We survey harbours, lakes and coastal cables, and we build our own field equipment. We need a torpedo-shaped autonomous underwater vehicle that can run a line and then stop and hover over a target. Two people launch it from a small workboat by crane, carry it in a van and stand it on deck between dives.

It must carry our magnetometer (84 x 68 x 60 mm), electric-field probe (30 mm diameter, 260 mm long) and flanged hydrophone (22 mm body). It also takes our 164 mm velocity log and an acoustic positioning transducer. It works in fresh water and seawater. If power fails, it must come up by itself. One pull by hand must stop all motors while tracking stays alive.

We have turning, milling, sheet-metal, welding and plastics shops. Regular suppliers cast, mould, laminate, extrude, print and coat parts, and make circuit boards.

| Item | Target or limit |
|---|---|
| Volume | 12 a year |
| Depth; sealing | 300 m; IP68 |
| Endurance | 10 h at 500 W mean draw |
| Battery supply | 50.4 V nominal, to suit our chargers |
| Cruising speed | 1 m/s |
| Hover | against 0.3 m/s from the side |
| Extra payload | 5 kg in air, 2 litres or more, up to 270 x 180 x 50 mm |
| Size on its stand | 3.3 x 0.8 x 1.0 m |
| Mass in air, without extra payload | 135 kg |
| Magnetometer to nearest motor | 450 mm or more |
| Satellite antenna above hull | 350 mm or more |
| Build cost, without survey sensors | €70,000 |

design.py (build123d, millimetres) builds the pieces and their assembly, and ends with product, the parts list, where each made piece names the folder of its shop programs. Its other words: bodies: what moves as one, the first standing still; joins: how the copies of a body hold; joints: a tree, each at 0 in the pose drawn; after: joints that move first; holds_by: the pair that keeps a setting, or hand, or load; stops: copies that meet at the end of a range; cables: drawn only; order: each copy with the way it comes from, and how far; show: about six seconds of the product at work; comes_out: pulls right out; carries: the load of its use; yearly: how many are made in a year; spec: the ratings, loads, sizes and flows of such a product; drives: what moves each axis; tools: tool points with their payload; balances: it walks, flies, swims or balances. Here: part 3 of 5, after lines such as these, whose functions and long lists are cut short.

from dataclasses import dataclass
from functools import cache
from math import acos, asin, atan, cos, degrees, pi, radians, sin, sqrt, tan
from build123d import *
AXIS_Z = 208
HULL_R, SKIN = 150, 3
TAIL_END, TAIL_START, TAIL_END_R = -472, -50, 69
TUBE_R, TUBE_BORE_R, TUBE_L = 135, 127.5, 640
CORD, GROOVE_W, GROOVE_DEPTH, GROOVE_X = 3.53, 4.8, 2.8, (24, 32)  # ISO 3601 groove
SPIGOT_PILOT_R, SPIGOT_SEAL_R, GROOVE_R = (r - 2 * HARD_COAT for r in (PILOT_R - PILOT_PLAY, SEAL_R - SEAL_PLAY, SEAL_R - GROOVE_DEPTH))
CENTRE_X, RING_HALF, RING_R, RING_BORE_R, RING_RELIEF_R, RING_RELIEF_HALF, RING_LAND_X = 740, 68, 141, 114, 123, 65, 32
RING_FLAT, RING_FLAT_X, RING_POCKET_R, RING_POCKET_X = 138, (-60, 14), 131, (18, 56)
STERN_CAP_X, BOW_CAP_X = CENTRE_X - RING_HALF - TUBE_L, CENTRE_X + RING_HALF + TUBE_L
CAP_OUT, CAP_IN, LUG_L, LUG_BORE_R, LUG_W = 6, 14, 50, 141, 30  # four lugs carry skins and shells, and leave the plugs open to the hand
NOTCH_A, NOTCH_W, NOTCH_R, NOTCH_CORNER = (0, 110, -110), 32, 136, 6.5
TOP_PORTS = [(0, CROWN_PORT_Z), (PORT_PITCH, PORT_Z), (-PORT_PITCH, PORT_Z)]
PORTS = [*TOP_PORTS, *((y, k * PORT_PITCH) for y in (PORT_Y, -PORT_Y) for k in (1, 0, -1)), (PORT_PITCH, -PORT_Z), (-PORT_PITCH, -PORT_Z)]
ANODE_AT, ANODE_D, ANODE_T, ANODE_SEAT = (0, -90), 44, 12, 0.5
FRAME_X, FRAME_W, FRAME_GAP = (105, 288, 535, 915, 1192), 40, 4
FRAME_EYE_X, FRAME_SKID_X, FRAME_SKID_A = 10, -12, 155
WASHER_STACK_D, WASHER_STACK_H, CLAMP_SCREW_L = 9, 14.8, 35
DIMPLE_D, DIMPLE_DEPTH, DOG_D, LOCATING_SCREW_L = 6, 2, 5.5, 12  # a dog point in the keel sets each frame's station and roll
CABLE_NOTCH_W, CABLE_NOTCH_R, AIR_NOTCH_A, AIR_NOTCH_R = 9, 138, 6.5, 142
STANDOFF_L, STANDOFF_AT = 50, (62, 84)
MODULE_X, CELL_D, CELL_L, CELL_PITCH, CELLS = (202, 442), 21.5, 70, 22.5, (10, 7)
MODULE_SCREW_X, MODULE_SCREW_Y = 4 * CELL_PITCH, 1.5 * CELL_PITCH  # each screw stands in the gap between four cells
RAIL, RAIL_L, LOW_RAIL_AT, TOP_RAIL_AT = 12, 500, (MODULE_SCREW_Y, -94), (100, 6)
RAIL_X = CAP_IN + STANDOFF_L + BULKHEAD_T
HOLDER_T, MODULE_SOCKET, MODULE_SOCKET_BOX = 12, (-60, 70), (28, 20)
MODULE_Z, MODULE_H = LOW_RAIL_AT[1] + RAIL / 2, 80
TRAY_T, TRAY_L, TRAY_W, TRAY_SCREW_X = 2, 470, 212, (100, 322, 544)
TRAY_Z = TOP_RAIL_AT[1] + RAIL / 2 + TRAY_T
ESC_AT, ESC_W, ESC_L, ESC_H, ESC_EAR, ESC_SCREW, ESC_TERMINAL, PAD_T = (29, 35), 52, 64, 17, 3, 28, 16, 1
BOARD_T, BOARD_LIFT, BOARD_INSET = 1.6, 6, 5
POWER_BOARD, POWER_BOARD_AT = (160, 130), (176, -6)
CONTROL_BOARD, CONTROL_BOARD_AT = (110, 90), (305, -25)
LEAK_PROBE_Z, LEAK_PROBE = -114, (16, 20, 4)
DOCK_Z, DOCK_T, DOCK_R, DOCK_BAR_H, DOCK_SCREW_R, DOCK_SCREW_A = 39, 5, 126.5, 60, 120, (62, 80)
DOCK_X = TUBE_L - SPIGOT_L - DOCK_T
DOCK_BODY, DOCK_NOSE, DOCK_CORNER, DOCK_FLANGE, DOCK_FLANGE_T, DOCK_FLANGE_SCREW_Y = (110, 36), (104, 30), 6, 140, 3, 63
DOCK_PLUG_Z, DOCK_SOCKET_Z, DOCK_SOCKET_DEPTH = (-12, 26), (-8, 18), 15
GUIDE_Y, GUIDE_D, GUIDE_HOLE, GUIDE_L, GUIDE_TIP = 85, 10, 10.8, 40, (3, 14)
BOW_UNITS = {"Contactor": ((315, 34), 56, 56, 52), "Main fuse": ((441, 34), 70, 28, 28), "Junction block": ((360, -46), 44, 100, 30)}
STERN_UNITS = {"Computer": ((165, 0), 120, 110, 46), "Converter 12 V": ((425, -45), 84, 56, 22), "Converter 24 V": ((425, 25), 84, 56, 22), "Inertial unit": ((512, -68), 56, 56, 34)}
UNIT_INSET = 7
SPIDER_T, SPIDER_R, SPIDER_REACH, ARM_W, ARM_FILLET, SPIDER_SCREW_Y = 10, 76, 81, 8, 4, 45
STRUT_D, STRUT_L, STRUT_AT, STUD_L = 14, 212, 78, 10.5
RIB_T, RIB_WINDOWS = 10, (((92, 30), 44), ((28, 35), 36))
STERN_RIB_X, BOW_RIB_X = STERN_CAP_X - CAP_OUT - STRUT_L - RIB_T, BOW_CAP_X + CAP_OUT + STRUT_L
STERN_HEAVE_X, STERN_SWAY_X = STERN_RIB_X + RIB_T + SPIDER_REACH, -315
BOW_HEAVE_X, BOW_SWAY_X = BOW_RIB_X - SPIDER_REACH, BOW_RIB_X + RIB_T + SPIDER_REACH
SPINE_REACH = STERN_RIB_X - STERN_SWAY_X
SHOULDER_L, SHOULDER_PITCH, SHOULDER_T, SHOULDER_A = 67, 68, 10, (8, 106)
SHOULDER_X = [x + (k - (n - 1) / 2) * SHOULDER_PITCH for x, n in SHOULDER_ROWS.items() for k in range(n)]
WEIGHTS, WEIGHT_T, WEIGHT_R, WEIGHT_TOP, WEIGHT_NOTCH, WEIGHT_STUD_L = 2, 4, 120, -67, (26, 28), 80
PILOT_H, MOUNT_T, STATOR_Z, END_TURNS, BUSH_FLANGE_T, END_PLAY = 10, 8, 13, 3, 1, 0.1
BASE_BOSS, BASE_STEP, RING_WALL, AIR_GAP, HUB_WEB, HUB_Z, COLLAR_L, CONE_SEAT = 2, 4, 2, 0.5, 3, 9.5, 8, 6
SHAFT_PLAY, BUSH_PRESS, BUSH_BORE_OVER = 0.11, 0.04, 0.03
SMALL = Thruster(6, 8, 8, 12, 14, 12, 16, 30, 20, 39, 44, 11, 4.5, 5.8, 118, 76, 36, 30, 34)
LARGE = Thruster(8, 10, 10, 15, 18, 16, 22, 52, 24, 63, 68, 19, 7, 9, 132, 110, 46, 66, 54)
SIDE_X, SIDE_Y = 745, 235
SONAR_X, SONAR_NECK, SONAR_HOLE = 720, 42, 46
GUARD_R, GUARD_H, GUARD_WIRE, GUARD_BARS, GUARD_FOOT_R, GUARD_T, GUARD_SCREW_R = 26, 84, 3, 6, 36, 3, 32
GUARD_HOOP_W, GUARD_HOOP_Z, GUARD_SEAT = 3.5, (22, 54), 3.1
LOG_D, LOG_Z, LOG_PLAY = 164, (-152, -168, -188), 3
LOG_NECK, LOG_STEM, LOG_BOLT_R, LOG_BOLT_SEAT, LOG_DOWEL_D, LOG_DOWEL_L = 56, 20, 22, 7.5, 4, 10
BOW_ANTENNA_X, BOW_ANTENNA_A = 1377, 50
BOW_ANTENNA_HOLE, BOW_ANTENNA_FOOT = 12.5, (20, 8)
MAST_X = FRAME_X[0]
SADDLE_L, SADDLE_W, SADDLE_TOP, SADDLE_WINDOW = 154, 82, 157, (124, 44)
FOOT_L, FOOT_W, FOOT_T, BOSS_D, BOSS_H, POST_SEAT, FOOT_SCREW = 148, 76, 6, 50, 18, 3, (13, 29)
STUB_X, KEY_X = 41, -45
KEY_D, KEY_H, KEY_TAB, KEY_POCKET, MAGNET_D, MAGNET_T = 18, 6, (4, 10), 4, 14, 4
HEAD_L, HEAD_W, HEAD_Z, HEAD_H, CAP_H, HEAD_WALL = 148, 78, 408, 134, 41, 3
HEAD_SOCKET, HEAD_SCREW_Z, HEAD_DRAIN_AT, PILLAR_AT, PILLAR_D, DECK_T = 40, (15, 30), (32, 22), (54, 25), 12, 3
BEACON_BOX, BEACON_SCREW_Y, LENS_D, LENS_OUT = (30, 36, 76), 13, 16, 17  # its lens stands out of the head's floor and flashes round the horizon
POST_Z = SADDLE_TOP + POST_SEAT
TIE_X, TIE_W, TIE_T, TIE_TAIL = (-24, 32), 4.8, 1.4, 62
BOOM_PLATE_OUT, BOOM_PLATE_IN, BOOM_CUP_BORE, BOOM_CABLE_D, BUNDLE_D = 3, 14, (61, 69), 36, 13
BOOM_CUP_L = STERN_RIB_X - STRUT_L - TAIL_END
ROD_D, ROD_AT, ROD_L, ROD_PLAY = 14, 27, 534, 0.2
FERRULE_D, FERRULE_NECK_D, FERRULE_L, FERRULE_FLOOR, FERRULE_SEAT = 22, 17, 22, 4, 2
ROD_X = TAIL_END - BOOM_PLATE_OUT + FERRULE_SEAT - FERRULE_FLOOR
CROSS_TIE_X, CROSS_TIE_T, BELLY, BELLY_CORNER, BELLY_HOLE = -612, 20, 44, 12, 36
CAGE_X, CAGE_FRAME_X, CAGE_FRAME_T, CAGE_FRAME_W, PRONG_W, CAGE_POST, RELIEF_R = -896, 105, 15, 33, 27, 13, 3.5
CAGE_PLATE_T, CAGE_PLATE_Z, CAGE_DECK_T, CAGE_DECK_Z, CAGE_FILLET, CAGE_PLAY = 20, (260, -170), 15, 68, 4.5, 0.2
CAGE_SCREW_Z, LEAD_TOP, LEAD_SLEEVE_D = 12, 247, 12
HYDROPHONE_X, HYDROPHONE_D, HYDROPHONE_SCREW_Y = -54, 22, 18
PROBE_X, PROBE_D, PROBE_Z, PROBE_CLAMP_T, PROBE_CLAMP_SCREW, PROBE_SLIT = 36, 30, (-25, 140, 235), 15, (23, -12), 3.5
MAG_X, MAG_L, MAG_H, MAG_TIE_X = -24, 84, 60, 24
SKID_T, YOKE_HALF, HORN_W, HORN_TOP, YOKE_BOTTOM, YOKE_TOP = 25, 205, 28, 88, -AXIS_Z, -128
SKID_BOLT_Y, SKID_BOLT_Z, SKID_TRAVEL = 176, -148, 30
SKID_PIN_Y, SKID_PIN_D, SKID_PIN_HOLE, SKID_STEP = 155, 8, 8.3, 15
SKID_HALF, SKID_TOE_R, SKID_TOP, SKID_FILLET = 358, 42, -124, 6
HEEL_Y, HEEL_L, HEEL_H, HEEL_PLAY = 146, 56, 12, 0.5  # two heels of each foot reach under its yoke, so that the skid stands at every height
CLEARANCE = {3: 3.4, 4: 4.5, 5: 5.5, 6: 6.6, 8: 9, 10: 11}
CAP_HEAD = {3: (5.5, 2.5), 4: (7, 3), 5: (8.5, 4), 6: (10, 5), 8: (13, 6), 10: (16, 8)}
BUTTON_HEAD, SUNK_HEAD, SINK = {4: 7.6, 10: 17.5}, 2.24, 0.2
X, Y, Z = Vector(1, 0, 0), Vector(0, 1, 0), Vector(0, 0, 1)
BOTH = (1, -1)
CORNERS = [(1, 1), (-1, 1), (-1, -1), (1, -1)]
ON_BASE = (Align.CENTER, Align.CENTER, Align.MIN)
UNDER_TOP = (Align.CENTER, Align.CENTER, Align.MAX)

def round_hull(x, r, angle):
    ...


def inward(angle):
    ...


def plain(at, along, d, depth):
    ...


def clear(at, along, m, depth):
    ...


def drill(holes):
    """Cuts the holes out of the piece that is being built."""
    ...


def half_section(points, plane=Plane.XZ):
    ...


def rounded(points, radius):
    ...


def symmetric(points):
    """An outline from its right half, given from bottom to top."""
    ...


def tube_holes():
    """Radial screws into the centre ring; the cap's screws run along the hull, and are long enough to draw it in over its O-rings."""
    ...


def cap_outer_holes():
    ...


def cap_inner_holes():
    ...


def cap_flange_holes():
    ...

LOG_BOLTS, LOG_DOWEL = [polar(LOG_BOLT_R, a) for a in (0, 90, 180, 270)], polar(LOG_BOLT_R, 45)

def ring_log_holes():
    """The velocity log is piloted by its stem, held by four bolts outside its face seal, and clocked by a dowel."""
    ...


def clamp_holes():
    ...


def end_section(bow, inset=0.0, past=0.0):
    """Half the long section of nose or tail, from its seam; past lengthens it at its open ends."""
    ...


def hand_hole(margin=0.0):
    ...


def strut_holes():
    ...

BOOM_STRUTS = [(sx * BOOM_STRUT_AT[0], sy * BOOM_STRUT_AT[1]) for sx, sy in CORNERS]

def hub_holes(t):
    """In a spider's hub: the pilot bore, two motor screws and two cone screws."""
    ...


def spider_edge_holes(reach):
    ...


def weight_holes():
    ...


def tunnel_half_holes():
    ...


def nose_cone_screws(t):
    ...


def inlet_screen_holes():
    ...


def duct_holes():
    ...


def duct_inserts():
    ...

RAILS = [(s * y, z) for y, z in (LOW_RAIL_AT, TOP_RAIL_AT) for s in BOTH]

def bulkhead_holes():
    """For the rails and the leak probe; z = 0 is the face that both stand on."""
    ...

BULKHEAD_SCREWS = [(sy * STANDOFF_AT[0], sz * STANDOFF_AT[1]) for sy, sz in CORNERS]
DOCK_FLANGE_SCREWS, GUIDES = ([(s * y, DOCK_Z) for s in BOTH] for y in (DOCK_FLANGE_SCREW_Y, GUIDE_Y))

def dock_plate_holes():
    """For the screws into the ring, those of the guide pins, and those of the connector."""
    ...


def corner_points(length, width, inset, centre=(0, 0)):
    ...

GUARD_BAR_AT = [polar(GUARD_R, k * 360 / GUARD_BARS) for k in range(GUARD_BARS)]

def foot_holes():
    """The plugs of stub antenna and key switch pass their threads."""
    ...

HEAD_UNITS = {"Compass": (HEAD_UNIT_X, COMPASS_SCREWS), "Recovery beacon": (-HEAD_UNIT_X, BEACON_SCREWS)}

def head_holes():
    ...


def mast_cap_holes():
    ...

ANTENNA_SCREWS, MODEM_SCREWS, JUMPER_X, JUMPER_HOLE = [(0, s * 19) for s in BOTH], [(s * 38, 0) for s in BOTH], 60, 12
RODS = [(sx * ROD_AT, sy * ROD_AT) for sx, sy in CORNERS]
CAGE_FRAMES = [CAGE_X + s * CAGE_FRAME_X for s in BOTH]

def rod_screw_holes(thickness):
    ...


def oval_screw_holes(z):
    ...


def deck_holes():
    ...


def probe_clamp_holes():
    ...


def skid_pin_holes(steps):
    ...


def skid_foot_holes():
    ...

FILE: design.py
@cache
def make_skid_foot():
    toe = SKID_HALF - SKID_TOE_R
    with BuildPart() as foot:
        with BuildSketch():
            with BuildLine():
                Line((-toe, -AXIS_Z), (toe, -AXIS_Z))
                for s in BOTH:
                    ThreePointArc((s * toe, -AXIS_Z), (s * SKID_HALF, SKID_TOE_R - AXIS_Z), (s * toe, SKID_TOP))
                ridge = [(toe, SKID_TOP), (270, SKID_TOP), (225, SKID_TOP - 12), (190, SKID_TOP - 4), (120, SKID_TOP)]
                FilletPolyline(*symmetric(ridge), radius=40)
            make_face()
            Circle(HULL_R + 4, mode=Mode.SUBTRACT)
            for s in BOTH:
                add(rounded([(s * 208, -190), (s * 336, -190), (s * 336, -140), (s * 262, -140), (s * 208, -160)], 16), mode=Mode.SUBTRACT)
                add(rounded([(s * 30, -190), (s * 138, -190), (s * 138, -142), (s * 96, -142), (s * 30, -172)], SKID_FILLET + 2), mode=Mode.SUBTRACT)
        extrude(amount=SKID_T, dir=Z)
        with Locations(*((s * HEEL_Y, HEEL_H / 2 - AXIS_Z) for s in BOTH)):
            Box(HEEL_L, HEEL_H, SKID_T, align=UNDER_TOP)
        drill(skid_foot_holes() + skid_pin_holes(1))
    return foot.part


# ---------------------------------------------------------------- bought parts


def hex_socket(top, across_flats, depth):
    with BuildSketch(Plane.XY.offset(top)) as sketch:
        RegularPolygon(across_flats / 2, 6, major_radius=False)
    extrude(sketch.sketch, -depth, mode=Mode.SUBTRACT)


def hexagon(across_flats, z):
    with BuildSketch(Plane.XY.offset(z)) as sketch:
        RegularPolygon(across_flats / 2, 6, major_radius=False)
    return sketch.sketch


def shank(m, length):
    return [(0, -length), (0.4 * m, -length), (m / 2, 0.1 * m - length)]


@cache
def make_cap_screw(m, length):
    head, key = CAP_HEAD[m]
    with BuildPart() as screw:
        revolve(half_section([*shank(m, length), (m / 2, 0), (head / 2, 0), (head / 2, 0.9 * m), (head / 2 - 0.1 * m, m), (0, m)]), Axis.Z)
        hex_socket(m, key, 0.55 * m)
    return screw.part


@cache
def make_clamp_screw():
    """Its washers are drawn as one sleeve of their fitted height"""
    with BuildPart() as screw:
        with Locations((0, 0, WASHER_STACK_H)):
            add(make_cap_screw(4, CLAMP_SCREW_L))
        Cylinder(WASHER_STACK_D / 2, WASHER_STACK_H, align=ON_BASE)
    return screw.part


@cache
def make_sunk_screw(m, length):
    head = SUNK_HEAD * m / 2
    with BuildPart() as screw:
        revolve(half_section([*shank(m, length), (m / 2, m / 2 - head), (head, 0), (0, 0)]), Axis.Z)
        hex_socket(0, {3: 2, 4: 2.5, 5: 3, 6: 4}[m], 0.45 * m)
    return screw.part


@cache
def make_button_screw(m, length):
    head = BUTTON_HEAD[m] / 2
    with BuildPart() as screw:
        revolve(half_section([*shank(m, length), (m / 2, 0), (head, 0), (head, 0.1 * m), (0.82 * head, 0.35 * m), (0.4 * m, 0.55 * m), (0, 0.55 * m)]), Axis.Z)
        hex_socket(0.55 * m, 0.6 * m, 0.32 * m)
    return screw.part


@cache
def make_set_screw(m, length):
    with BuildPart() as screw:
        revolve(half_section([*shank(m, length), (m / 2, 0), (0, 0)]), Axis.Z)
        hex_socket(0, m / 2, 0.4 * m)
    return screw.part


@cache
def make_locating_screw():
    """ISO 4028, short dog point"""
    dog = DIMPLE_DEPTH - LOCATING_SCREW_L
    with BuildPart() as screw:
        revolve(half_section([(0, -LOCATING_SCREW_L), (DOG_D / 2, -LOCATING_SCREW_L), (DOG_D / 2, dog), (4, dog + 1.25), (4, 0), (0, 0)]), Axis.Z)
        hex_socket(0, 4, 3.2)
    return screw.part


@cache
def make_stud(m, length):
    with BuildPart() as stud:
        revolve(half_section([*shank(m, length), (m / 2, 0), (0, 0)]), Axis.Z)
    return stud.part


@cache
def make_dowel():
    with BuildPart() as dowel:
        Cylinder(LOG_DOWEL_D / 2, LOG_DOWEL_L, align=ON_BASE)
        chamfer(dowel.edges().filter_by(GeomType.CIRCLE), 0.4)
    return dowel.part


@cache
def make_nut(m, flats, height, collar=0.0):
    with BuildPart() as nut:
        extrude(hexagon(flats, 0), height)
        if collar:
            Cylinder(0.47 * flats, height + collar, align=ON_BASE)
        Cylinder(m / 2, 4 * height, mode=Mode.SUBTRACT)
    return nut.part


@cache
def make_sleeve(bore, outside, low, high):
    """Washers, spacers, cable sleeves, heat-set inserts and clinch standoffs."""
    with BuildPart() as sleeve:
        revolve(half_section([(bore / 2, low), (outside / 2, low), (outside / 2, high), (bore / 2, high)]), Axis.Z)
    return sleeve.part


@cache
def make_o_ring():
    """Stretched 2 % onto the floor of its groove; the bore squeezes it 20 %."""
    with BuildPart() as ring:
        Torus(GROOVE_R + CORD / 2, CORD / 2)
    return ring.part


@dataclass(frozen=True)
class Plug:
    """A size of subsea connector; lengths count from the end of the socket's neck, with the plug mated."""

    thread: int
    socket_l: float
    sleeve_d: float
    sleeve_l: float
    body_d: float
    length: float
    neck: float


# On the caps, necks bring the locking sleeves out past the edge of the middle skins.
FULL, SLIM = Plug(16, 20, 21, 40, 15.5, 65, 18), Plug(10, 16, 13, 26, 11, 42, 12)
PORT_STEM, PLUG_START, SWITCH_L, GLAND_L = CAP_OUT + CAP_IN + 4, 8, 70, 20
LEAD_FLANGE_D, LEAD_FLANGE_T, POD_BODY_L, CHARGE_BODY_L, DUMMY_GRIP = 19, 3, 16, 35, 6
LEAD_SEAT = PLUG_START - LEAD_FLANGE_T


@cache
def make_port_fitting(body_d, body_l):
    """Screws into a port of a cap and seals on its face by its own O-ring."""
    with BuildPart() as fitting:
        Cylinder(7, PORT_STEM, align=UNDER_TOP)
        extrude(hexagon(19, 0), 6)
        Cylinder(body_d / 2, body_l, align=ON_BASE)
        chamfer(fitting.edges().group_by(Axis.Z)[-1], 1)
    return fitting.part


@cache
def make_socket(size):
    return make_port_fitting(size.thread, size.neck + size.socket_l)


@cache
def make_lead_socket(body_d, body_l):
    """A full-size socket that is moulded onto a lead."""
    body, flange, nose = body_d / 2, LEAD_FLANGE_D / 2, FULL.thread / 2
    outside = [(body - 1, LEAD_SEAT - body_l), (body, LEAD_SEAT - body_l + 2), (body, LEAD_SEAT), (flange, LEAD_SEAT), (flange, PLUG_START), (nose, PLUG_START), (nose, FULL.socket_l)]
    with BuildPart() as socket:
        revolve(half_section([(0, LEAD_SEAT - body_l), *outside, (0, FULL.socket_l)]), Axis.Z)
    return socket.part


@cache
def make_plug(size, dummy=False):
    """Moulded onto its lead, or a short dummy; the locking sleeve screws onto the socket."""
    bore, sleeve, body = size.thread / 2, size.sleeve_d / 2, size.body_d / 2
    length = size.sleeve_l + DUMMY_GRIP if dummy else size.length
    outside = [(sleeve, PLUG_START), (sleeve, size.sleeve_l), (body, size.sleeve_l), (body, length - (3 if dummy else 10)), (body - 2.5, length), (0, length)]
    with BuildPart() as plug:
        revolve(half_section([(0, size.socket_l), (bore, size.socket_l), (bore, PLUG_START), *outside]), Axis.Z)
    return plug.part


CLIP_PITCH, CLIP_WALL, CLIP_L, CLIP_MOUTH, CLIP_X, CLIP_A = 26, 1.6, 14, 0.8, 1600, 110  # its mouths are 0.8 of what they hold


@cache
def make_twin_clip():
    """Sits on a strut, and holds the charging socket under the hand hole."""
    rings = ((0, STRUT_D, -1), (CLIP_PITCH, FULL.body_d, 1))
    with BuildPart() as clip:
        with BuildSketch():
            Rectangle(CLIP_PITCH, 2 * CLIP_WALL, align=(Align.MIN, Align.CENTER))
            for x, d, side in rings:
                with Locations((x, 0)):
                    Circle(d / 2 + CLIP_WALL)
                    Circle(d / 2, mode=Mode.SUBTRACT)
                with Locations((x + side * d / 2, 0)):
                    Rectangle(d, CLIP_MOUTH * d, mode=Mode.SUBTRACT)
        extrude(amount=CLIP_L / 2, both=True)
    return clip.part


def dock_block(size, low, high, mode=Mode.ADD):
    with BuildSketch(Plane.XY.offset(low)) as sketch:
        RectangleRounded(*size, DOCK_CORNER)
    extrude(sketch.sketch, high - low, mode=mode)


def dock_flange(low):
    dock_block((DOCK_FLANGE, DOCK_BODY[1]), low, low + DOCK_FLANGE_T)
    drill([clear((y, 0, low), Z, 4, DOCK_FLANGE_T) for y, _ in DOCK_FLANGE_SCREWS])


@cache
def make_dock_plug():
    with BuildPart() as plug:
        dock_block(DOCK_BODY, DOCK_PLUG_Z[0], 0)
        dock_block(DOCK_NOSE, 0, DOCK_PLUG_Z[1])
        chamfer(plug.edges().group_by(Axis.Z)[-1], 1.5)
        dock_flange(-DOCK_FLANGE_T)
    return plug.part


@cache
def make_dock_socket():
    with BuildPart() as socket:
        dock_block(DOCK_BODY, *DOCK_SOCKET_Z)
        dock_flange(0)
        dock_block([v + 0.6 for v in DOCK_NOSE], DOCK_SOCKET_Z[0], DOCK_SOCKET_Z[0] + DOCK_SOCKET_DEPTH, Mode.SUBTRACT)
    return socket.part


@cache
def make_guide_pin():
    with BuildPart() as pin:
        revolve(half_section([(0, 10), (2.5, 10), (2.5, 0), (GUIDE_D / 2, 0), (GUIDE_D / 2, GUIDE_L - GUIDE_TIP[1]), (GUIDE_TIP[0] / 2, GUIDE_L), (0, GUIDE_L)]), Axis.Z)
    return pin.part


@cache
def make_hand_bung():
    """Drawn as it lies in the curved skin: lip, neck and barb, each by its margin round the hole and its depths under the surface."""
    with BuildPart() as bung:
        for margin, top, bottom in ((3, -2, 0), (0, -1, SKIN + 1), (0.6, SKIN + 0.1, SKIN + 2)):
            with BuildPart():
                revolve(end_section(True, top), Axis.X, 90)
                revolve(end_section(True, bottom, 5), Axis.X, 180, mode=Mode.SUBTRACT)
                extrude(hand_hole(margin), 30, both=True, mode=Mode.INTERSECT)
    return bung.part


@cache
def make_anode():
    with BuildPart() as anode:
        Cone(ANODE_D / 2, ANODE_D / 2 - 3, ANODE_T, align=ON_BASE)
        Cylinder(CLEARANCE[6] / 2, ANODE_T, align=ON_BASE, mode=Mode.SUBTRACT)
    return anode.part


@cache
def make_chassis_standoff():
    with BuildPart() as standoff:
        extrude(hexagon(10, 0), STANDOFF_L)
        Cylinder(2.5, 8, align=UNDER_TOP)
        with Locations((0, 0, STANDOFF_L)):
            Cylinder(2.5, 13, align=UNDER_TOP, mode=Mode.SUBTRACT)
    return standoff.part


def controller_plate():
    with BuildSketch() as sketch:
        RectangleRounded(ESC_W, ESC_L, 3)
        with Locations(*((0, s * ESC_SCREW) for s in BOTH)):
            Circle(CLEARANCE[3] / 2, mode=Mode.SUBTRACT)
    return sketch.sketch


@cache
def make_thermal_pad():
    with BuildPart() as pad:
        extrude(controller_plate(), PAD_T)
    return pad.part


@cache
def make_motor_controller():
    with BuildPart() as esc:
        extrude(controller_plate(), ESC_EAR)
        Box(ESC_W - 2, ESC_L - 18, ESC_H - 5, align=ON_BASE)
        with Locations(*((s * ESC_TERMINAL, 0, 0) for s in BOTH)):
            Box(14, ESC_L - 24, ESC_H, align=ON_BASE)
    return esc.part


MODULE_SCREWS = [(sx * MODULE_SCREW_X, sy * MODULE_SCREW_Y) for sx, sy in CORNERS]
SOCKET_L, SOCKET_Z = 5, 13
MODULE_PLUG_Z = {"power": TRAY_Z + SOCKET_Z, "data": TRAY_Z + SOCKET_Z + 12}


@cache
def make_battery_module():
    """Seventy 21700 cells in two holders, with the management board and the sockets for power and data on top."""
    length, width = (n * CELL_PITCH + 4 for n in CELLS)
    with BuildPart() as module:
        with BuildSketch(Plane.XY.offset((MODULE_H - CELL_L) / 2)):
            with GridLocations(CELL_PITCH, CELL_PITCH, *CELLS):
                Circle(CELL_D / 2)
        extrude(amount=CELL_L)
        with BuildSketch(Plane.XY, Plane.XY.offset(MODULE_H - HOLDER_T)):
            RectangleRounded(length, width, 8)
        extrude(amount=HOLDER_T)
        with Locations((0, 0, MODULE_H)):
            Box(150, 90, 7, align=ON_BASE)
        with Locations((*MODULE_SOCKET, MODULE_H)):
            Box(*MODULE_SOCKET_BOX, MODULE_PLUG_Z["data"] + 4 - MODULE_Z - MODULE_H, align=ON_BASE)
        with Locations(*MODULE_SCREWS):
            Cylinder(2.5, 10, align=ON_BASE, mode=Mode.SUBTRACT)
    return module.part


def unit_screws(length, width):
    return corner_points(length, width, UNIT_INSET)[::2]


@cache
def make_unit(name):
    """A cased unit with a row of sockets at each end and two tapped holes beneath."""
    _, length, width, height = {**BOW_UNITS, **STERN_UNITS}[name]
    low = 20 if name == "Contactor" else height
    with BuildPart() as unit:
        with BuildSketch():
            RectangleRounded(length, width, 3)
        extrude(amount=low)
        if name == "Contactor":
            Cylinder(width / 2 - 5, height, align=ON_BASE)
        if name == "Computer":
            with Locations((0, 0, height)), GridLocations(0, 10, 1, 10):
                Box(length, 6, 10, align=UNDER_TOP, mode=Mode.SUBTRACT)
        with Locations((0, 0, SOCKET_Z)):
            Box(length + 2 * SOCKET_L, width - 10, 12)
        with Locations(*unit_screws(length, width)):
            Cylinder(2, 10, align=ON_BASE, mode=Mode.SUBTRACT)
    return unit.part


@cache
def make_leak_probe():
    with BuildPart() as probe:
        Box(*LEAK_PROBE, align=ON_BASE)
        Cylinder(CLEARANCE[4] / 2, LEAK_PROBE[2], align=ON_BASE, mode=Mode.SUBTRACT)
    return probe.part


SONAR_STEM = RING_FLAT - RING_RELIEF_R + 4

@cache
def make_transducer():
    with BuildPart() as transducer:
        Cylinder(12, SONAR_STEM, align=UNDER_TOP)
        extrude(hexagon(36, 0), 12)
        with Locations((0, 0, 12)):
            Cylinder(SONAR_NECK / 2, 32, align=ON_BASE)
        fillet(transducer.edges().group_by(Axis.Z)[-1], 10)
    return transducer.part


@cache
def make_log_housing():
    top, joint, _ = (-z - RING_FLAT for z in LOG_Z)
    stem = LOG_STEM / 2 - 0.03
    with BuildPart() as housing:
        revolve(half_section([(0, -SONAR_STEM), (stem - 1, -SONAR_STEM), (stem, 1 - SONAR_STEM), (stem, 0), (LOG_NECK / 2, 0), (LOG_NECK / 2, top), (LOG_D / 2 - 6, top), (LOG_D / 2, top + 6), (LOG_D / 2, joint), (0, joint)]), Axis.Z)
        drill([*(clear(p, Z, 5, joint) for p in LOG_BOLTS), plain((LOG_DOWEL.X, -LOG_DOWEL.Y, 0), Z, LOG_DOWEL_D + 0.05, LOG_DOWEL_L / 2 + 1)])
    return housing.part


LOG_FACE_H = LOG_Z[1] - LOG_Z[2]


def log_bolt_holes():
    """Between the four beams."""
    return [clear(p + Z * (LOG_FACE_H - LOG_BOLT_SEAT), -Z, 5, LOG_FACE_H) for p in LOG_BOLTS]


@cache
def make_log_face():
    with BuildPart() as face:
        Cylinder(LOG_D / 2, LOG_FACE_H, align=ON_BASE)
        fillet(face.edges().group_by(Axis.Z)[-1], 6)
        with Locations((0, 0, LOG_FACE_H)):
            with PolarLocations(LOG_D / 4 + 2, 4, 45):
                Cylinder(26, 2, align=UNDER_TOP, mode=Mode.SUBTRACT)
            with Locations(*LOG_BOLTS):
                Cylinder(4.75, LOG_BOLT_SEAT, align=UNDER_TOP, mode=Mode.SUBTRACT)
        drill(log_bolt_holes())
    return face.part


STUB_STEM, KEY_SEAT = FOOT_T + 1, 2
BOW_ANTENNA_SEAT, BOW_ANTENNA_STEM = -SKIN - 0.35, 6


@cache
def make_stub_antenna():
    with BuildPart() as antenna:
        revolve(half_section([(0, -STUB_STEM), (8, -STUB_STEM), (8, 0), (10, 0), (10, 30), (6, 42), (3, 45), (2.5, 116), (0, 116)]), Axis.Z)
        with Locations((0, 0, 118)):
            Sphere(5.5)
    return antenna.part


@cache
def make_short_antenna():
    """Fitted from inside the skin; its lead leaves the side of its flat foot."""
    foot, under = BOW_ANTENNA_FOOT[0] / 2, BOW_ANTENNA_SEAT - BOW_ANTENNA_FOOT[1]
    with BuildPart() as antenna:
        revolve(half_section([(0, under), (foot, under), (foot, BOW_ANTENNA_SEAT), (6, BOW_ANTENNA_SEAT), (6, BOW_ANTENNA_STEM), (3.5, 12), (3, 76), (0, 76)]), Axis.Z)
        with Locations((0, 0, 78)):
            Sphere(5)
    return antenna.part


@cache
def make_key_switch():
    pocket, top = KEY_D / 2 + 0.3, KEY_SEAT + KEY_POCKET
    with BuildPart() as switch:
        revolve(half_section([(0, -STUB_STEM), (8, -STUB_STEM), (8, 0), (12, 0), (12, top), (pocket, top), (pocket, KEY_SEAT), (0, KEY_SEAT)]), Axis.Z)
    return switch.part


@cache
def make_magnet_key():
    with BuildPart() as key:
        Cylinder(MAGNET_D / 2, MAGNET_T, align=ON_BASE)
        chamfer(key.edges().group_by(Axis.Z)[-1], 0.5)
    return key.part


@cache
def make_grommet():
    r = JUMPER_HOLE / 2
    with BuildPart() as grommet:
        revolve(half_section([(2, -3), (r - 0.5, -3), (r + 0.5, -1), (r + 0.5, 0), (r, 0), (r, DECK_T), (r + 1.5, DECK_T), (r + 1.5, DECK_T + 1.5), (2, DECK_T + 1.5)]), Axis.Z)
    return grommet.part


@cache
def make_lifting_ring():
    with BuildPart() as eye:
        Cylinder(5, 11, align=UNDER_TOP)
        Cylinder(8, 18, align=ON_BASE)
        extrude(hexagon(24, SKIN), 8)
        with Locations((0, 0, 30)):
            Torus(15, 3, rotation=(90, 0, 0))
    return eye.part


PIN_L = 2 * SKID_T + 6


@cache
def make_skid_pin():
    """Its two locking balls are left out"""
    r = SKID_PIN_D / 2
    with BuildPart() as pin:
        revolve(half_section([*shank(SKID_PIN_D, PIN_L), (r, 0), (7.5, 0), (7.5, 2), (5, 4), (5, 7), (7.5, 9), (7.5, 11), (2.5, 11), (2.5, 14), (0, 14)]), Axis.Z)
    return pin.part


ANTENNA_BOX, MODEM_BOX = (56, 54, 24), (92, 24, 50)


@cache
def make_beacon_lens():
    with BuildPart() as lens:
        Cylinder(LENS_D / 2, HEAD_WALL + LENS_OUT, align=UNDER_TOP)
        fillet(lens.edges().group_by(Axis.Z)[0], LENS_D / 2 - 1)
    return lens.part


@cache
def make_potted_block(size, screws):
    with BuildPart() as block:
        with BuildSketch():
            RectangleRounded(*size[:2], 8)
        extrude(amount=size[2])
        with Locations(*screws):
            Cylinder(2, 9, align=ON_BASE, mode=Mode.SUBTRACT)
    return block.part


@cache
def make_cable_tie(width, height, corner, tail=0, low_corner=None):
    """Drawn round a section of that width and height; its lock and tail stand at the upper corner."""
    with BuildPart() as tie:
        with BuildSketch(Plane.YZ):
            for grown, mode in ((TIE_T, Mode.ADD), (0, Mode.SUBTRACT)):
                with BuildSketch(mode=mode) as loop:
                    Rectangle(width + 2 * grown, height + 2 * grown)
                    fillet(loop.vertices().group_by(Axis.Y)[0], (low_corner or corner) + grown)
                    fillet(loop.vertices().group_by(Axis.Y)[-1], corner + grown)
            with Locations((-width / 2 - 0.2, height / 2 - corner - 6)):
                Rectangle(5, 6, align=(Align.MAX, Align.MIN))
            if tail:
                with Locations((-width / 2 - 3, height / 2 - corner - 1)):
                    Rectangle(TIE_T, tail, align=(Align.MAX, Align.MIN))
        extrude(amount=TIE_W / 2, both=True)
    return tie.part


@cache
def make_round_tie(d):
    with BuildPart() as tie:
        with BuildSketch():
            Circle(d / 2 + TIE_T)
            with Locations((0, d / 2)):
                Rectangle(6, 4, align=(Align.CENTER, Align.MIN))
            Circle(d / 2, mode=Mode.SUBTRACT)
        extrude(amount=TIE_W / 2, both=True)
    return tie.part


HYDROPHONE_TOP = 56


@cache
def make_hydrophone():
    r = HYDROPHONE_D / 2
    with BuildPart() as phone:
        revolve(half_section([(0, -98), (r - 4, -98), (r, -92), (r, 0), (r + 12, 0), (r + 12, 4), (r + 2, 4), (r + 1, 24), (6.5, HYDROPHONE_TOP), (0, HYDROPHONE_TOP)]), Axis.Z)
        with Locations(*((0, s * HYDROPHONE_SCREW_Y) for s in BOTH)):
            Cylinder(CLEARANCE[4] / 2, 4, align=ON_BASE, mode=Mode.SUBTRACT)
    return phone.part


@cache
def make_probe_body():
    low, high, _ = PROBE_Z
    r = PROBE_D / 2
    with BuildPart() as body:
        revolve(half_section([(0, low), (r - 5, low), (r - 5, low + 30), (r, low + 36), (r, high), (r - 4, high), (r - 4, high + 18), (0, high + 18)]), Axis.Z)
    return body.part


@cache
def make_probe_tip():
    with BuildPart() as tip:
        Cylinder(PROBE_D / 2 - 4, PROBE_Z[2] - PROBE_Z[1] - 18, align=ON_BASE)
        fillet(tip.edges().group_by(Axis.Z)[-1], 8)
    return tip.part


MAG_W = 2 * ROD_AT + ROD_D


@cache
def make_magnetometer():
    with BuildPart() as box:
        Box(MAG_L, MAG_W, MAG_H)
        fillet(box.edges().filter_by(Axis.X).group_by(Axis.Z)[0], ROD_D / 2)
    return box.part


# ---------------------------------------------------------------- where each copy lies, in the order of assembly

PLACES, JOINS, BODIES = {}, [], {"hull": []}
HULL = Pos(0, 0, AXIS_Z)
STERN, BOW = HULL * Pos(STERN_CAP_X, 0, 0), HULL * Pos(BOW_CAP_X, 0, 0) * Rot(0, 0, 180)
CENTRE = HULL * Pos(CENTRE_X, 0, 0)
FLIP = Rot(180, 0, 0)


def frame_at(origin, z_dir, x_dir=None):
    return Location(Plane(origin, x_dir, z_dir) if x_dir else Plane(origin, z_dir=z_dir))


def across_at(x):
    return HULL * frame_at((x, 0, 0), X, Y)


def way(place, local=Z):
    return [round(v, 5) + 0.0 for v in ((place * Pos(local)).position - place.position).normalized()]


def spot(place, local=(0, 0, 0)):
    return [round(v, 3) + 0.0 for v in (place * Pos(local)).position]


class Steps(list):
    """Steps of assembly; each call places copies and gives their names."""

    def put(self, name, places, source=None, travel=60, body=None, **more):
        """source: the way they come from; left out, each comes down its own z axis."""
        names, steps = [], {}
        for place in places if isinstance(places, list) else [places]:
            PLACES.setdefault(name, []).append(place)
            names.append(f"{name}-{len(PLACES[name])}")
            steps.setdefault(tuple(source or way(place)), []).append(names[-1])
        self += [{"put": copies, **(more or {"from": list(direction), "travel": travel})} for direction, copies in steps.items()]
        if body:
            BODIES.setdefault(body, []).extend(names)
        return names

    def screws(self, name, place, holes, lift=0.0, travel=40, body=None):
        """A screw in each hole; lift is what lies between the hole's mouth and the head."""
        seats = [place * frame_at(h["at"] + h["along"] * (SINK if "countersink" in h else -lift), -h["along"]) for h in holes]
        return self.put(name, seats, travel=travel, body=body)

    def group(self, name, steps, source, travel):
        self += [{"group": name, "steps": steps}, {"put": [f"@{name}"], "from": list(source), "travel": travel}]


def join(these, those, how):
    JOINS.extend([a, b, how] for a in these for b in those)


def down_at(points, z):
    return [{"at": Vector(x, y, z), "along": -Z} for x, y in points]


def up_at(points, z):
    return [{"at": Vector(x, y, z), "along": Z} for x, y in points]


def o_rings(steps, place):
    steps.put("O-ring", [place * frame_at((x + GROOVE_W / 2, 0, 0), X) for x in GROOVE_X], in_place="opened")


# What stands in each port of a cap, and the plug on it. Every kind of socket is keyed so that it takes only its own plug.
MOTOR_PORT, SENSOR_PORT, COAX_PORT, BLANK_PORT = ("Connector", "Motor plug"), ("Sensor socket", "Sensor plug"), ("Coax socket", "Coax plug"), ("Blanking plug", None)
STERN_PORTS = {
    "key": ("Key socket", "Key plug"), "antenna": COAX_PORT, "mast": ("Mast socket", "Mast plug"),
    "stern sway": MOTOR_PORT, "hydrophone": SENSOR_PORT, "payload": ("Sensor socket", "Sensor dummy plug"),
    "stern heave": MOTOR_PORT, "probe": SENSOR_PORT, "magnetometer": SENSOR_PORT,
    "spare": BLANK_PORT, "depth": ("Depth sensor", None),
}
BOW_PORTS = {
    "antenna": COAX_PORT, "relief": ("Relief valve", None), "vacuum": ("Vacuum port", None),
    "bow sway": MOTOR_PORT, "starboard surge": MOTOR_PORT, "spare": BLANK_PORT,
    "switch": ("Power switch", None), "port surge": MOTOR_PORT, "bow heave": MOTOR_PORT,
    "second spare": BLANK_PORT, "charge": ("Charging penetrator", None),
}


def ports(place):
    """By name: where each port lies on its cap, its fitting and its plug."""
    return {name: (at, *pieces) for (name, pieces), at in zip((BOW_PORTS if place is BOW else STERN_PORTS).items(), PORTS)}


def port_seat(place, at):
    return place * frame_at((-CAP_OUT, *at), -X, Y)


def plug_size(at):
    return SLIM if at in TOP_PORTS else FULL


def plug_in(steps, place):
    """With the shells off, each plug comes straight in from above or from the side, and is pushed home."""
    for at, _, name in ports(place).values():
        if name:
            size = plug_size(at)
            draw, out = Vector(way(place, -X)) * (size.socket_l - PLUG_START + 2), Vector(way(place, Z if size is SLIM else Y * at[0])) * 90
            steps.put(name, port_seat(place, at) * Pos(0, 0, size.neck), path=[list(draw), list(out)])


CLIP = HULL * frame_at((CLIP_X, STRUT_AT, STRUT_AT), -X, -inward(CLIP_A))
CHARGE_SOCKET = CLIP * Pos(CLIP_PITCH, 0, CLIP_L / 2 + 3)


def charging_socket(steps, strut):
    """It is unclipped and drawn out through the hand hole on its slack lead, so that its plug is screwed on and off in the open."""
    mated, out = Steps(), way(CLIP, X)
    clip = steps.put("Twin clip", CLIP, out, 20)
    held = mated.put("Charging socket", CHARGE_SOCKET)
    mated.put("Charging dummy plug", CHARGE_SOCKET, travel=20)
    steps.group("charging socket", mated, out, 60)
    join(clip, [strut, *held], "clamp")


def dock(place):
    """The plate on one spigot of the centre ring, with its connector and guide pins."""
    steps, back = Steps(), place * Pos(0, 0, DOCK_T)
    steps.put("Dock plate", place)
    steps.put("Dock socket", back * Pos(0, DOCK_Z, 0), travel=30)
    steps.screws("Cap screw M4x8", back, down_at(DOCK_FLANGE_SCREWS, DOCK_FLANGE_T))
    steps.put("Guide pin", [place * Pos(at) * FLIP for at in GUIDES], travel=20)
    steps.screws("Cap screw M5x12", place, dock_plate_holes()[1])
    return steps


def chassis(place, bow):
    """An end cap with its fittings, controllers, battery modules and tray."""
    end = "bow" if bow else "stern"
    steps, rack, tray_steps = Steps(), Steps(), Steps()
    inner = way(place, X)
    steps.put("End cap", place)
    for at, fitting, _ in ports(place).values():
        steps.put(fitting, port_seat(place, at), travel=80)
    steps.put("Anode", place * frame_at((ANODE_SEAT - CAP_OUT, *ANODE_AT), -X))
    steps.screws("Cap screw M6x20", place, cap_outer_holes()[-1:], ANODE_T, 70)
    o_rings(steps, place)
    for sy, sz in CORNERS if bow else CORNERS[:2]:
        seat = place * frame_at((CAP_IN, sy * ESC_AT[0], sz * ESC_AT[1]), X, Y)
        steps.put("Thermal pad", seat)
        steps.put("Motor controller", seat * Pos(0, 0, PAD_T))
        steps.screws("Cap screw M3x10", seat, down_at([(0, s * ESC_SCREW) for s in BOTH], PAD_T + ESC_EAR), travel=60)
    steps.screws("Chassis standoff", place, cap_inner_holes()[:4], travel=60)
    near, far = place * frame_at((RAIL_X, 0, 0), -X, -Y), place * frame_at((RAIL_X + RAIL_L, 0, 0), X, Y)
    rack.put("Bulkhead", near)
    rack.put("Battery rail", [place * Pos(RAIL_X, y, z) for y, z in RAILS[:2]], inner)
    rack.put("Tray rail", [place * Pos(RAIL_X, y, z) for y, z in RAILS[2:]], inner)
    rack.screws("Sunk screw M5x20", near, bulkhead_holes()[:4])
    rack.put("Dock bulkhead", far)
    rack.screws("Sunk screw M5x20", far, bulkhead_holes()[:4])
    for bulkhead in (near, far):
        rack.put("Leak probe", bulkhead * Pos(0, LEAK_PROBE_Z, 0) * FLIP)
        rack.screws("Cap screw M4x12", bulkhead, up_at([(0, LEAK_PROBE_Z)], -LEAK_PROBE[2]))
    rack.put("Dock plug", far * Pos(0, DOCK_Z, 0), way(far, -Z), 40)
    rack.screws("Cap screw M4x12", far, up_at(DOCK_FLANGE_SCREWS, -DOCK_FLANGE_T))
    steps.group(f"{end} rack", rack, inner, 40)
    steps.screws("Cap screw M5x20", near, up_at(BULKHEAD_SCREWS, 0))
    for x in MODULE_X:
        steps.put("Battery module", place * Pos(x, 0, MODULE_Z), travel=260)
        steps.screws("Cap screw M5x20", place * Pos(x, 0, MODULE_Z), up_at(MODULE_SCREWS, -RAIL), travel=50)
    deck = place * Pos(0, 0, TRAY_Z)
    name, units, size, at = ("Power", BOW_UNITS, POWER_BOARD, POWER_BOARD_AT) if bow else ("Control", STERN_UNITS, CONTROL_BOARD, CONTROL_BOARD_AT)
    posts = corner_points(*size, BOARD_INSET, at)
    plate = tray_steps.put(f"{name} tray", deck)
    join(tray_steps.put("Board standoff", [deck * Pos(x, y, -TRAY_T) for x, y in posts], (0, 0, -1), 20), plate, "press")
    for unit, (centre, length, width, _) in units.items():
        tray_steps.put(unit, deck * Pos(centre))
        tray_steps.screws("Cap screw M4x10", deck * Pos(centre), up_at(unit_screws(length, width), -TRAY_T))
    tray_steps.put(f"{name} board", deck * Pos(*at, BOARD_LIFT))
    tray_steps.screws("Cap screw M3x6", deck, down_at(posts, BOARD_LIFT + BOARD_T), travel=60)
    steps.group(f"{end} tray", tray_steps, (0, 0, 1), 160)
    steps.screws("Cap screw M4x10", deck, down_at([(x, s * TOP_RAIL_AT[0]) for x in TRAY_SCREW_X for s in BOTH], 0), travel=150)
    return steps


THRUSTERS = {}
POD_CONNECTOR = Pos(0, 0, LEAD_SEAT - SPIDER_T - LARGE.nose_l) * FLIP


def thruster(steps, name, place, t, prop):
    """Builds a motor aside, screws it to the spider at that place, and adds propeller and cones."""
    size = "Small" if t is SMALL else "Large"
    motor, rotor = Steps(), Steps()
    up, down = way(place), way(place, -Z)
    tube = motor.put(f"{size} bearing tube", place)
    join(motor.put(f"{size} bush", [place * Pos(0, 0, t.tube_top), place * Pos(0, 0, -PILOT_H) * FLIP], travel=20), tube, "press")
    join(motor.put(f"{size} lead sleeve", place * Pos(0, t.lead_r, 0), down, 30), tube, "glue")
    stator = motor.put(f"{size} stator", place)
    join(stator, tube, "glue")
    base = rotor.put(f"{size} rotor base", place * Pos(0, 0, t.base_z), body=name)
    join(rotor.put(f"{size} shaft", place, travel=80, body=name), base, "press")
    ring = rotor.put(f"{size} magnet ring", place, down, 80, name)
    join(ring, base, "glue")
    motor.group(f"{name} rotor", rotor, up, 80)
    collar = place * Pos(0, 0, -PILOT_H - BUSH_FLANGE_T - END_PLAY - COLLAR_L / 2)
    motor.put(f"{size} collar", collar, down, 30, name)
    motor.put("Set screw M4x3" if t is SMALL else "Set screw M4x4", collar * frame_at((t.shaft - SHAFT_PLAY / 2, 0, 0), X), body=name)
    steps.group(f"{name} motor", motor, up, 60)
    steps.screws("Sunk screw M3x16", place, hub_holes(t)[1:3])
    nose = place * Pos(0, 0, -SPIDER_T) * FLIP * Rot(0, 0, 45)
    cone = steps.put(f"{size} nose cone", nose)
    if t is LARGE:
        join(steps.put("Pod connector", place * POD_CONNECTOR, travel=30), cone, "press")
    steps.screws("Cap screw M3x22", nose, down_at([(p.X, p.Y) for p in nose_cone_screws(t)], CONE_SEAT), travel=90)
    steps.put(prop, place, travel=80, body=name)
    steps.put(f"{size} tail cone", place * Pos(0, 0, t.hub_top), body=name)
    steps.screws("Cap screw M3x16", place, down_at([(s * t.drive_r, 0) for s in BOTH], t.hub_top + CONE_SEAT), travel=80, body=name)
    THRUSTERS[name] = (place, t, stator + ring)


def tunnel_place(bow, axis):
    out = X if bow else -X
    if axis == "heave":
        return HULL * frame_at((BOW_HEAVE_X if bow else STERN_HEAVE_X, 0, 0), Z, out)
    return HULL * frame_at((BOW_SWAY_X if bow else STERN_SWAY_X, 0, 0), Y if bow else -Y, -out)


def tunnel_frame(bow):
    """A rib with its two spiders and thrusters; the stern one also takes the boom."""
    end, out = ("bow", X) if bow else ("stern", -X)
    steps = Steps()
    rib_x = BOW_RIB_X if bow else STERN_RIB_X
    steps.put(f"{end.title()} rib", across_at(rib_x))
    heave, sway = (tunnel_place(bow, axis) * Pos(0, 0, SPIDER_T / 2) for axis in ("heave", "sway"))
    steps.put("Tunnel spider", heave, tuple(-out))
    steps.screws("Cap screw M5x20", heave, spider_edge_holes(SPIDER_REACH), RIB_T)
    steps.put("Tunnel spider" if bow else "Tail spine", sway, tuple(out))
    steps.screws("Cap screw M5x20", sway, spider_edge_holes(SPIDER_REACH if bow else SPINE_REACH), RIB_T)
    thruster(steps, f"{end} heave", heave, SMALL, "Tunnel propeller")
    thruster(steps, f"{end} sway", sway, SMALL, "Tunnel propeller")
    if bow:
        return steps
    steps.group("boom", boom(), (-1, 0, 0), STRUT_L)
    steps.screws("Cap screw M6x20", across_at(rib_x), down_at(BOOM_STRUTS, RIB_T), travel=2 * SPIDER_REACH)
    return steps


def tunnels(steps, bow):
    """Each half goes in last and comes out first, to clear or change a propeller."""
    for axis in ("heave", "sway"):
        place = tunnel_place(bow, axis)
        for half in (place, place * FLIP):
            steps.put(f"{'Bow' if bow else 'Stern'} {axis} tunnel", half, travel=160)
            steps.screws("Cap screw M4x12", half, tunnel_half_holes(), travel=160)


def side_place(side):
    """The thruster's y axis points at the hull."""
    return HULL * frame_at((SIDE_X, side * SIDE_Y, 0), -X, -side * Z)


def side_thruster(side):
    name = "port surge" if side > 0 else "starboard surge"
    place, steps, pod = side_place(side), Steps(), Steps()
    duct = steps.put("Duct", place)
    join(steps.screws("Insert M5", place, duct_inserts()), duct, "press")
    pod.put("Side spider", place)
    thruster(pod, name, place, LARGE, "Left propeller" if side > 0 else "Right propeller")
    pod.put("Inlet screen", place, way(place, -Z), 100)
    pod.screws("Cap screw M3x10", place, inlet_screen_holes())
    steps.group(f"{name} pod", pod, (1, 0, 0), 160)
    steps.screws("Sunk screw M4x25", place, duct_holes())
    return steps


MAST = HULL * Pos(MAST_X, 0, 0)
FOOT, HEAD = MAST * Pos(0, 0, SADDLE_TOP), MAST * Pos(0, 0, HEAD_Z)
DECK, KEY = HEAD * Pos(0, 0, HEAD_H), FOOT * Pos(KEY_X, 0, FOOT_T + KEY_SEAT)


def mast_head():
    steps, deck = Steps(), Steps()
    head = steps.put("Mast head", HEAD)
    join(steps.screws("Insert M4", HEAD, head_holes()[1]), head, "press")
    for name, (x, screws) in HEAD_UNITS.items():
        seat = HEAD * Pos(x, 0, HEAD_WALL)
        steps.put(name, seat, travel=HEAD_H + LENS_OUT + 5)
        if name == "Recovery beacon":
            steps[-1]["put"] += Steps().put("Beacon lens", seat)
        steps.screws("Cap screw M4x10", seat, up_at(screws, -HEAD_WALL))
    plate = deck.put("Antenna deck", DECK)
    join(deck.put("Grommet", DECK * Pos(JUMPER_X, 0, 0), travel=20), plate, "snap")
    deck.put("Radio modem", DECK * FLIP)
    deck.screws("Cap screw M4x10", DECK, down_at(MODEM_SCREWS, DECK_T))
    deck.put("Satellite antenna", DECK * Pos(0, 0, DECK_T))
    deck.screws("Cap screw M4x10", DECK, up_at(ANTENNA_SCREWS, 0), travel=70)
    steps.group("antennas", deck, (0, 0, 1), 80)
    cap = steps.put("Mast cap", DECK)
    steps.screws("Sunk screw M4x50", DECK, mast_cap_holes(), travel=70)
    for name, x in zip(("Tailed mast tie", "Mast tie"), TIE_X):
        join(steps.put(name, HEAD * Pos(x, 0, (HEAD_H + CAP_H) / 2), in_place="tied"), head + cap, "tie")
    return steps


def aft_deck():
    """The leads of mast, stub antenna and key switch are threaded through foot, saddle and skin on the bench."""
    steps, key = Steps(), Steps()
    steps.put("Upper aft skin", HULL)
    steps.put("Mast saddle", MAST)
    steps.put("Mast foot", FOOT)
    steps.put("Mast rim", FOOT * Pos(0, 0, FOOT_T))
    steps.put("Stub antenna", FOOT * Pos(STUB_X, 0, FOOT_T))
    switch = steps.put("Key switch", FOOT * Pos(KEY_X, 0, FOOT_T))
    magnet = key.put("Magnet key", KEY)
    join(key.put("Key carrier", KEY * Pos(0, 0, 0.3), travel=20), magnet, "glue")
    steps.group("key", key, UP, 20)
    join(magnet, switch, "magnet")
    steps.put("Mast post", MAST * Pos(0, 0, POST_Z))
    steps.screws("Sunk screw M5x10", FOOT, foot_holes()[1])
    steps.group("mast head", mast_head(), UP, 70)
    steps.screws("Sunk screw M5x25", HEAD, head_holes()[0])
    return steps


BOOM_PLATE = across_at(TAIL_END)
CAGE = HULL * Pos(CAGE_X, 0, 0)
MAG_TOP = -ROD_AT - ROD_D / 2
LEAD_TIE_H = CAGE_PLATE_Z[0] + CAGE_PLATE_T - LEAD_TOP + LEAD_SLEEVE_D / 2
LEAD_SLEEVE = [Vector(CAGE_X + x, 0, z) for x, z in ((HYDROPHONE_X, CAGE_DECK_Z + CAGE_DECK_T + HYDROPHONE_TOP), (-74, LEAD_TOP), (84, LEAD_TOP), (128, 196))]
SLEEVE_TIE_AT, BUNDLE_TIE_X = (6, 16), (-582, -554, -515)
SLEEVE_TIES = [(end + along * at, along) for end, corner in (LEAD_SLEEVE[:2], LEAD_SLEEVE[:1:-1]) for along in [(corner - end).normalized()] for at in SLEEVE_TIE_AT]


def boom():
    steps = Steps()
    steps.put("Boom plate", BOOM_PLATE)
    steps.put("Ferrule", [HULL * frame_at((ROD_X + FERRULE_FLOOR, y, z), -X) for y, z in RODS])
    steps.put("Boom rod", [HULL * frame_at((ROD_X, y, z), -X, Y) for y, z in RODS])
    steps.screws("Cap screw M6x30", BOOM_PLATE, down_at(RODS, BOOM_PLATE_IN), travel=80)
    steps.put("Strut", [BOOM_PLATE * Pos(u, v, BOOM_CUP_L) for u, v in BOOM_STRUTS])
    return steps


def cage(steps):
    for name, x, thickness in (("Cross tie", CROSS_TIE_X, CROSS_TIE_T), *(("Cage frame", x, CAGE_FRAME_T) for x in CAGE_FRAMES)):
        place = across_at(x - thickness / 2) * Rot(0, 0, 90 * (x == CROSS_TIE_X))
        steps.put(name, place, (-1, 0, 0), x - ROD_X + ROD_L + 30)
        steps.screws("Sunk screw M4x20", place, rod_screw_holes(thickness))
    deck, top = CAGE * Pos(0, 0, CAGE_DECK_Z), CAGE * Pos(0, 0, CAGE_DECK_Z + CAGE_DECK_T)
    steps.put("Cage deck", deck, travel=240)
    steps.screws("Sunk screw M4x20", deck, oval_screw_holes(CAGE_DECK_T / 2))
    steps.put("Hydrophone", top * Pos(HYDROPHONE_X, 0, 0), travel=320)
    steps.screws("Cap screw M4x16", deck, deck_holes()[:2], 4, 220)
    seat = top * Pos(PROBE_X, 0, 0) * Rot(0, 0, 90)
    clamp = steps.put("Probe clamp", seat, travel=220)
    steps.screws("Cap screw M4x25", seat, probe_clamp_holes()[0], travel=220)
    probe = steps.put("Probe body", CAGE * Pos(PROBE_X, 0, 0), travel=330)
    steps[-1]["put"] += Steps().put("Probe tip", CAGE * Pos(PROBE_X, 0, PROBE_Z[1] + 18))
    steps.screws("Cap screw M4x22", seat, probe_clamp_holes()[1][:1], travel=30)
    join(clamp, probe, "clamp")
    box = steps.put("Magnetometer", CAGE * Pos(MAG_X, 0, MAG_TOP - MAG_H / 2), (0, 0, -1), 160)
    ties = steps.put("Sensor tie", [CAGE * Pos(MAG_X + s * MAG_TIE_X, 0, MAG_TOP + (ROD_D - MAG_H) / 2) for s in BOTH], in_place="tied")
    join(ties, [*box, "Boom rod-3", "Boom rod-4"], "tie")
    for place in (CAGE * Pos(0, 0, CAGE_PLATE_Z[0]), CAGE * Pos(0, 0, CAGE_PLATE_Z[1] + CAGE_PLATE_T) * FLIP):
        steps.put("Cage plate", place)
        steps.screws("Sunk screw M4x25", place, oval_screw_holes(CAGE_SCREW_Z))
    join(steps.put("Lead tie", CAGE * Pos(0, 0, LEAD_TOP - LEAD_SLEEVE_D / 2 + LEAD_TIE_H / 2), in_place="tied"), ["Cage plate-1"], "tie")
    join(steps.put("Boom sleeve", BOOM_PLATE, (-1, 0, 0), 30), ["Boom plate-1"], "press")
    seats = [frame_at(at, along, along.cross(Y)) for at, along in SLEEVE_TIES] + [frame_at((x, 0, 0), X, Y) for x in BUNDLE_TIE_X]
    steps.put("Bundle tie", [HULL * seat for seat in seats], in_place="tied")


FRAMES = [HULL * Pos(x, 0, 0) * Rot(0, 0, 180 * (x == FRAME_X[-1])) for x in FRAME_X]
SKIDS = {"stern skid": FRAMES[1], "bow skid": FRAMES[4]}
SKID_SKINS = {"stern skid": "Lower aft skin-1", "bow skid": "Lower fore skin-1"}
WASHER_T = 2
SKID_PINS = {}


def skid(steps, name):
    """The foot lies on the yoke's inner face and slides on two bolts; two pins carry the weight at one of three heights."""
    place = SKIDS[name] * frame_at((FRAME_SKID_X - SKID_T / 2, 0, 0), X, Y)
    join([SKID_SKINS[name]], steps.put("Skid yoke", place, DOWN, 320), "rests")
    foot = place * Pos(0, 0, SKID_T)
    steps.put("Skid foot", foot, (0, 0, -1), 120, name)
    steps.screws("Washer M10", foot, skid_foot_holes(), body=name)
    steps.screws("Cap screw M10x70", foot, skid_foot_holes(), WASHER_T, 90, name)
    back = up_at([(s * SKID_BOLT_Y, SKID_BOLT_Z) for s in BOTH], 0)
    steps.screws("Washer M10", place, back, body=name)
    steps.screws("Lock nut M10", place, back, WASHER_T, body=name)
    for k, hole in enumerate(skid_pin_holes(1), 1):
        SKID_PINS[f"{name} pin {k}"] = (name, foot * Pos(hole["at"]))
        steps.put("Skid pin", foot * Pos(hole["at"]), travel=PIN_L + 5, body=f"{name} pin {k}")


NUT_H, SMALL_WASHER_T, SHELL_WASHER_T = 5.2, 1.6, 1


def ballast(steps, name, place, count, studs):
    """Plates on two studs. They stand off on plain nuts, and any number of them is clamped by the lock nuts."""
    steps.screws("Nut M6", place, down_at(studs, 0), travel=WEIGHT_STUD_L)
    for k in range(count):
        steps.put(name, place * Pos(0, 0, NUT_H + k * WEIGHT_T), travel=WEIGHT_STUD_L - NUT_H - RIB_T - 8 - k * WEIGHT_T)
    top = down_at(studs, NUT_H + count * WEIGHT_T)
    steps.screws("Washer M6", place, top, travel=60)
    steps.screws("Lock nut M6", place, top, SMALL_WASHER_T, 60)


def guard(place):
    steps = Steps()
    rings = steps.put("Guard foot", place)
    bars = steps.put("Guard bar", [place * Pos(p) for p in GUARD_BAR_AT], travel=20)
    for name, z in (*(("Guard hoop", z) for z in GUARD_HOOP_Z), ("Guard top", GUARD_H - GUARD_T)):
        rings += steps.put(name, place * Pos(0, 0, z), travel=GUARD_H)
    join(bars, rings, "weld")
    return steps


BOW_ANTENNA = HULL * frame_at(round_hull(BOW_ANTENNA_X, HULL_R, BOW_ANTENNA_A), -inward(BOW_ANTENNA_A), X)
UP, DOWN = (0, 0, 1), (0, 0, -1)
SIDE_LEAD_R = CABLE_NOTCH_R + CABLE_NOTCH_W / 2


def tube_at(x):
    return ["Pressure tube-1" if x < CENTRE_X else "Pressure tube-2"]


def acoustic_units(steps):
    """They are plugged in through the open bow end of the centre ring."""
    join(steps.screws("Dowel", CENTRE, ring_log_holes()[1], -LOG_DOWEL_L / 2), ["Centre ring-1"], "press")
    steps.put("Log housing", HULL * Pos(SONAR_X, 0, -RING_FLAT) * FLIP)
    face = HULL * Pos(SONAR_X, 0, LOG_Z[1]) * FLIP
    steps[-1]["put"] += Steps().put("Log face", face)
    steps.screws("Cap screw M5x50", face, log_bolt_holes(), travel=60)
    steps.put("Transducer", HULL * Pos(SONAR_X, 0, RING_FLAT))

def pressure_hull(steps):
    steps.put("Centre ring", CENTRE)
    for place, end in ((STERN, "stern"), (BOW, "bow")):
        outward, seat = way(place, -X), place * frame_at((DOCK_X, 0, 0), X, Y)
        steps.group(f"{end} dock", dock(seat), outward, 40)
        steps.screws("Cap screw M4x12", seat, dock_plate_holes()[0])
        o_rings(steps, place * Pos(TUBE_L, 0, 0) * Rot(0, 0, 180))
        steps.put("Pressure tube", place, outward, 120)
        steps.screws("Sunk screw M6x16", place, tube_holes()[0])
        steps.group(f"{end} chassis", chassis(place, place is BOW), outward, TUBE_L)
        steps.screws("Cap screw M4x25", place, cap_flange_holes(), travel=80)
        if place is STERN:
            acoustic_units(steps)
    for place in FRAMES:
        band = steps.put("Lower frame", place, DOWN, 170) + steps.put("Upper frame", place, UP, 170)
        steps.put("Locating screw", place * Pos(0, 0, DIMPLE_DEPTH - TUBE_R - LOCATING_SCREW_L) * FLIP, travel=20)
        steps.screws("Clamp screw", place, clamp_holes(), travel=150)
        join(band, tube_at(place.position.X), "clamp")
    for a in NOTCH_A[1:]:
        seat = HULL * frame_at(round_hull(FRAME_X[-1], SIDE_LEAD_R, a), X)
        join(steps.put("Frame sleeve", seat, tuple(-inward(a)), 20), band[:1], "glue")
    half_sweep = (SHOULDER_A[1] - SHOULDER_A[0]) / 2
    for x in SHOULDER_X:
        shoulders = [] if abs(x - BOW_ANTENNA_X) < SHOULDER_L / 2 else [s * sum(SHOULDER_A) / 2 for s in BOTH]
        for a in shoulders + ([] if FRAME_X[3] < x < FRAME_X[4] else [180]):
            seat = HULL * Pos(x, 0, 0) * Rot(90 - a - half_sweep, 0, 0)
            join(steps.put("Shoulder float", seat, tuple(-inward(a)), 60), tube_at(x), "glue")


def nose_and_tail(steps):
    for place, bow in ((STERN, False), (BOW, True)):
        struts = [place * frame_at((-CAP_OUT, sy * STRUT_AT, sz * STRUT_AT), -X, Y) for sy, sz in CORNERS]
        names = steps.put("Strut", struts)
        steps.group("bow motors" if bow else "stern motors", tunnel_frame(bow), way(place, -X), STRUT_L + 30)
        for strut in struts[:2] if bow else struts:
            steps.screws("Cap screw M6x20", strut, strut_holes()[0], RIB_T, 70)
    for strut in struts[2:]:
        steps.screws("Weight stud", strut, strut_holes()[0], WEIGHT_STUD_L - 12)
    ballast(steps, "Trim weight", across_at(BOW_RIB_X + RIB_T), WEIGHTS, [(h["at"].X, h["at"].Y) for h in weight_holes()])
    for bow in (False, True):
        tunnels(steps, bow)
    charging_socket(steps, names[1])
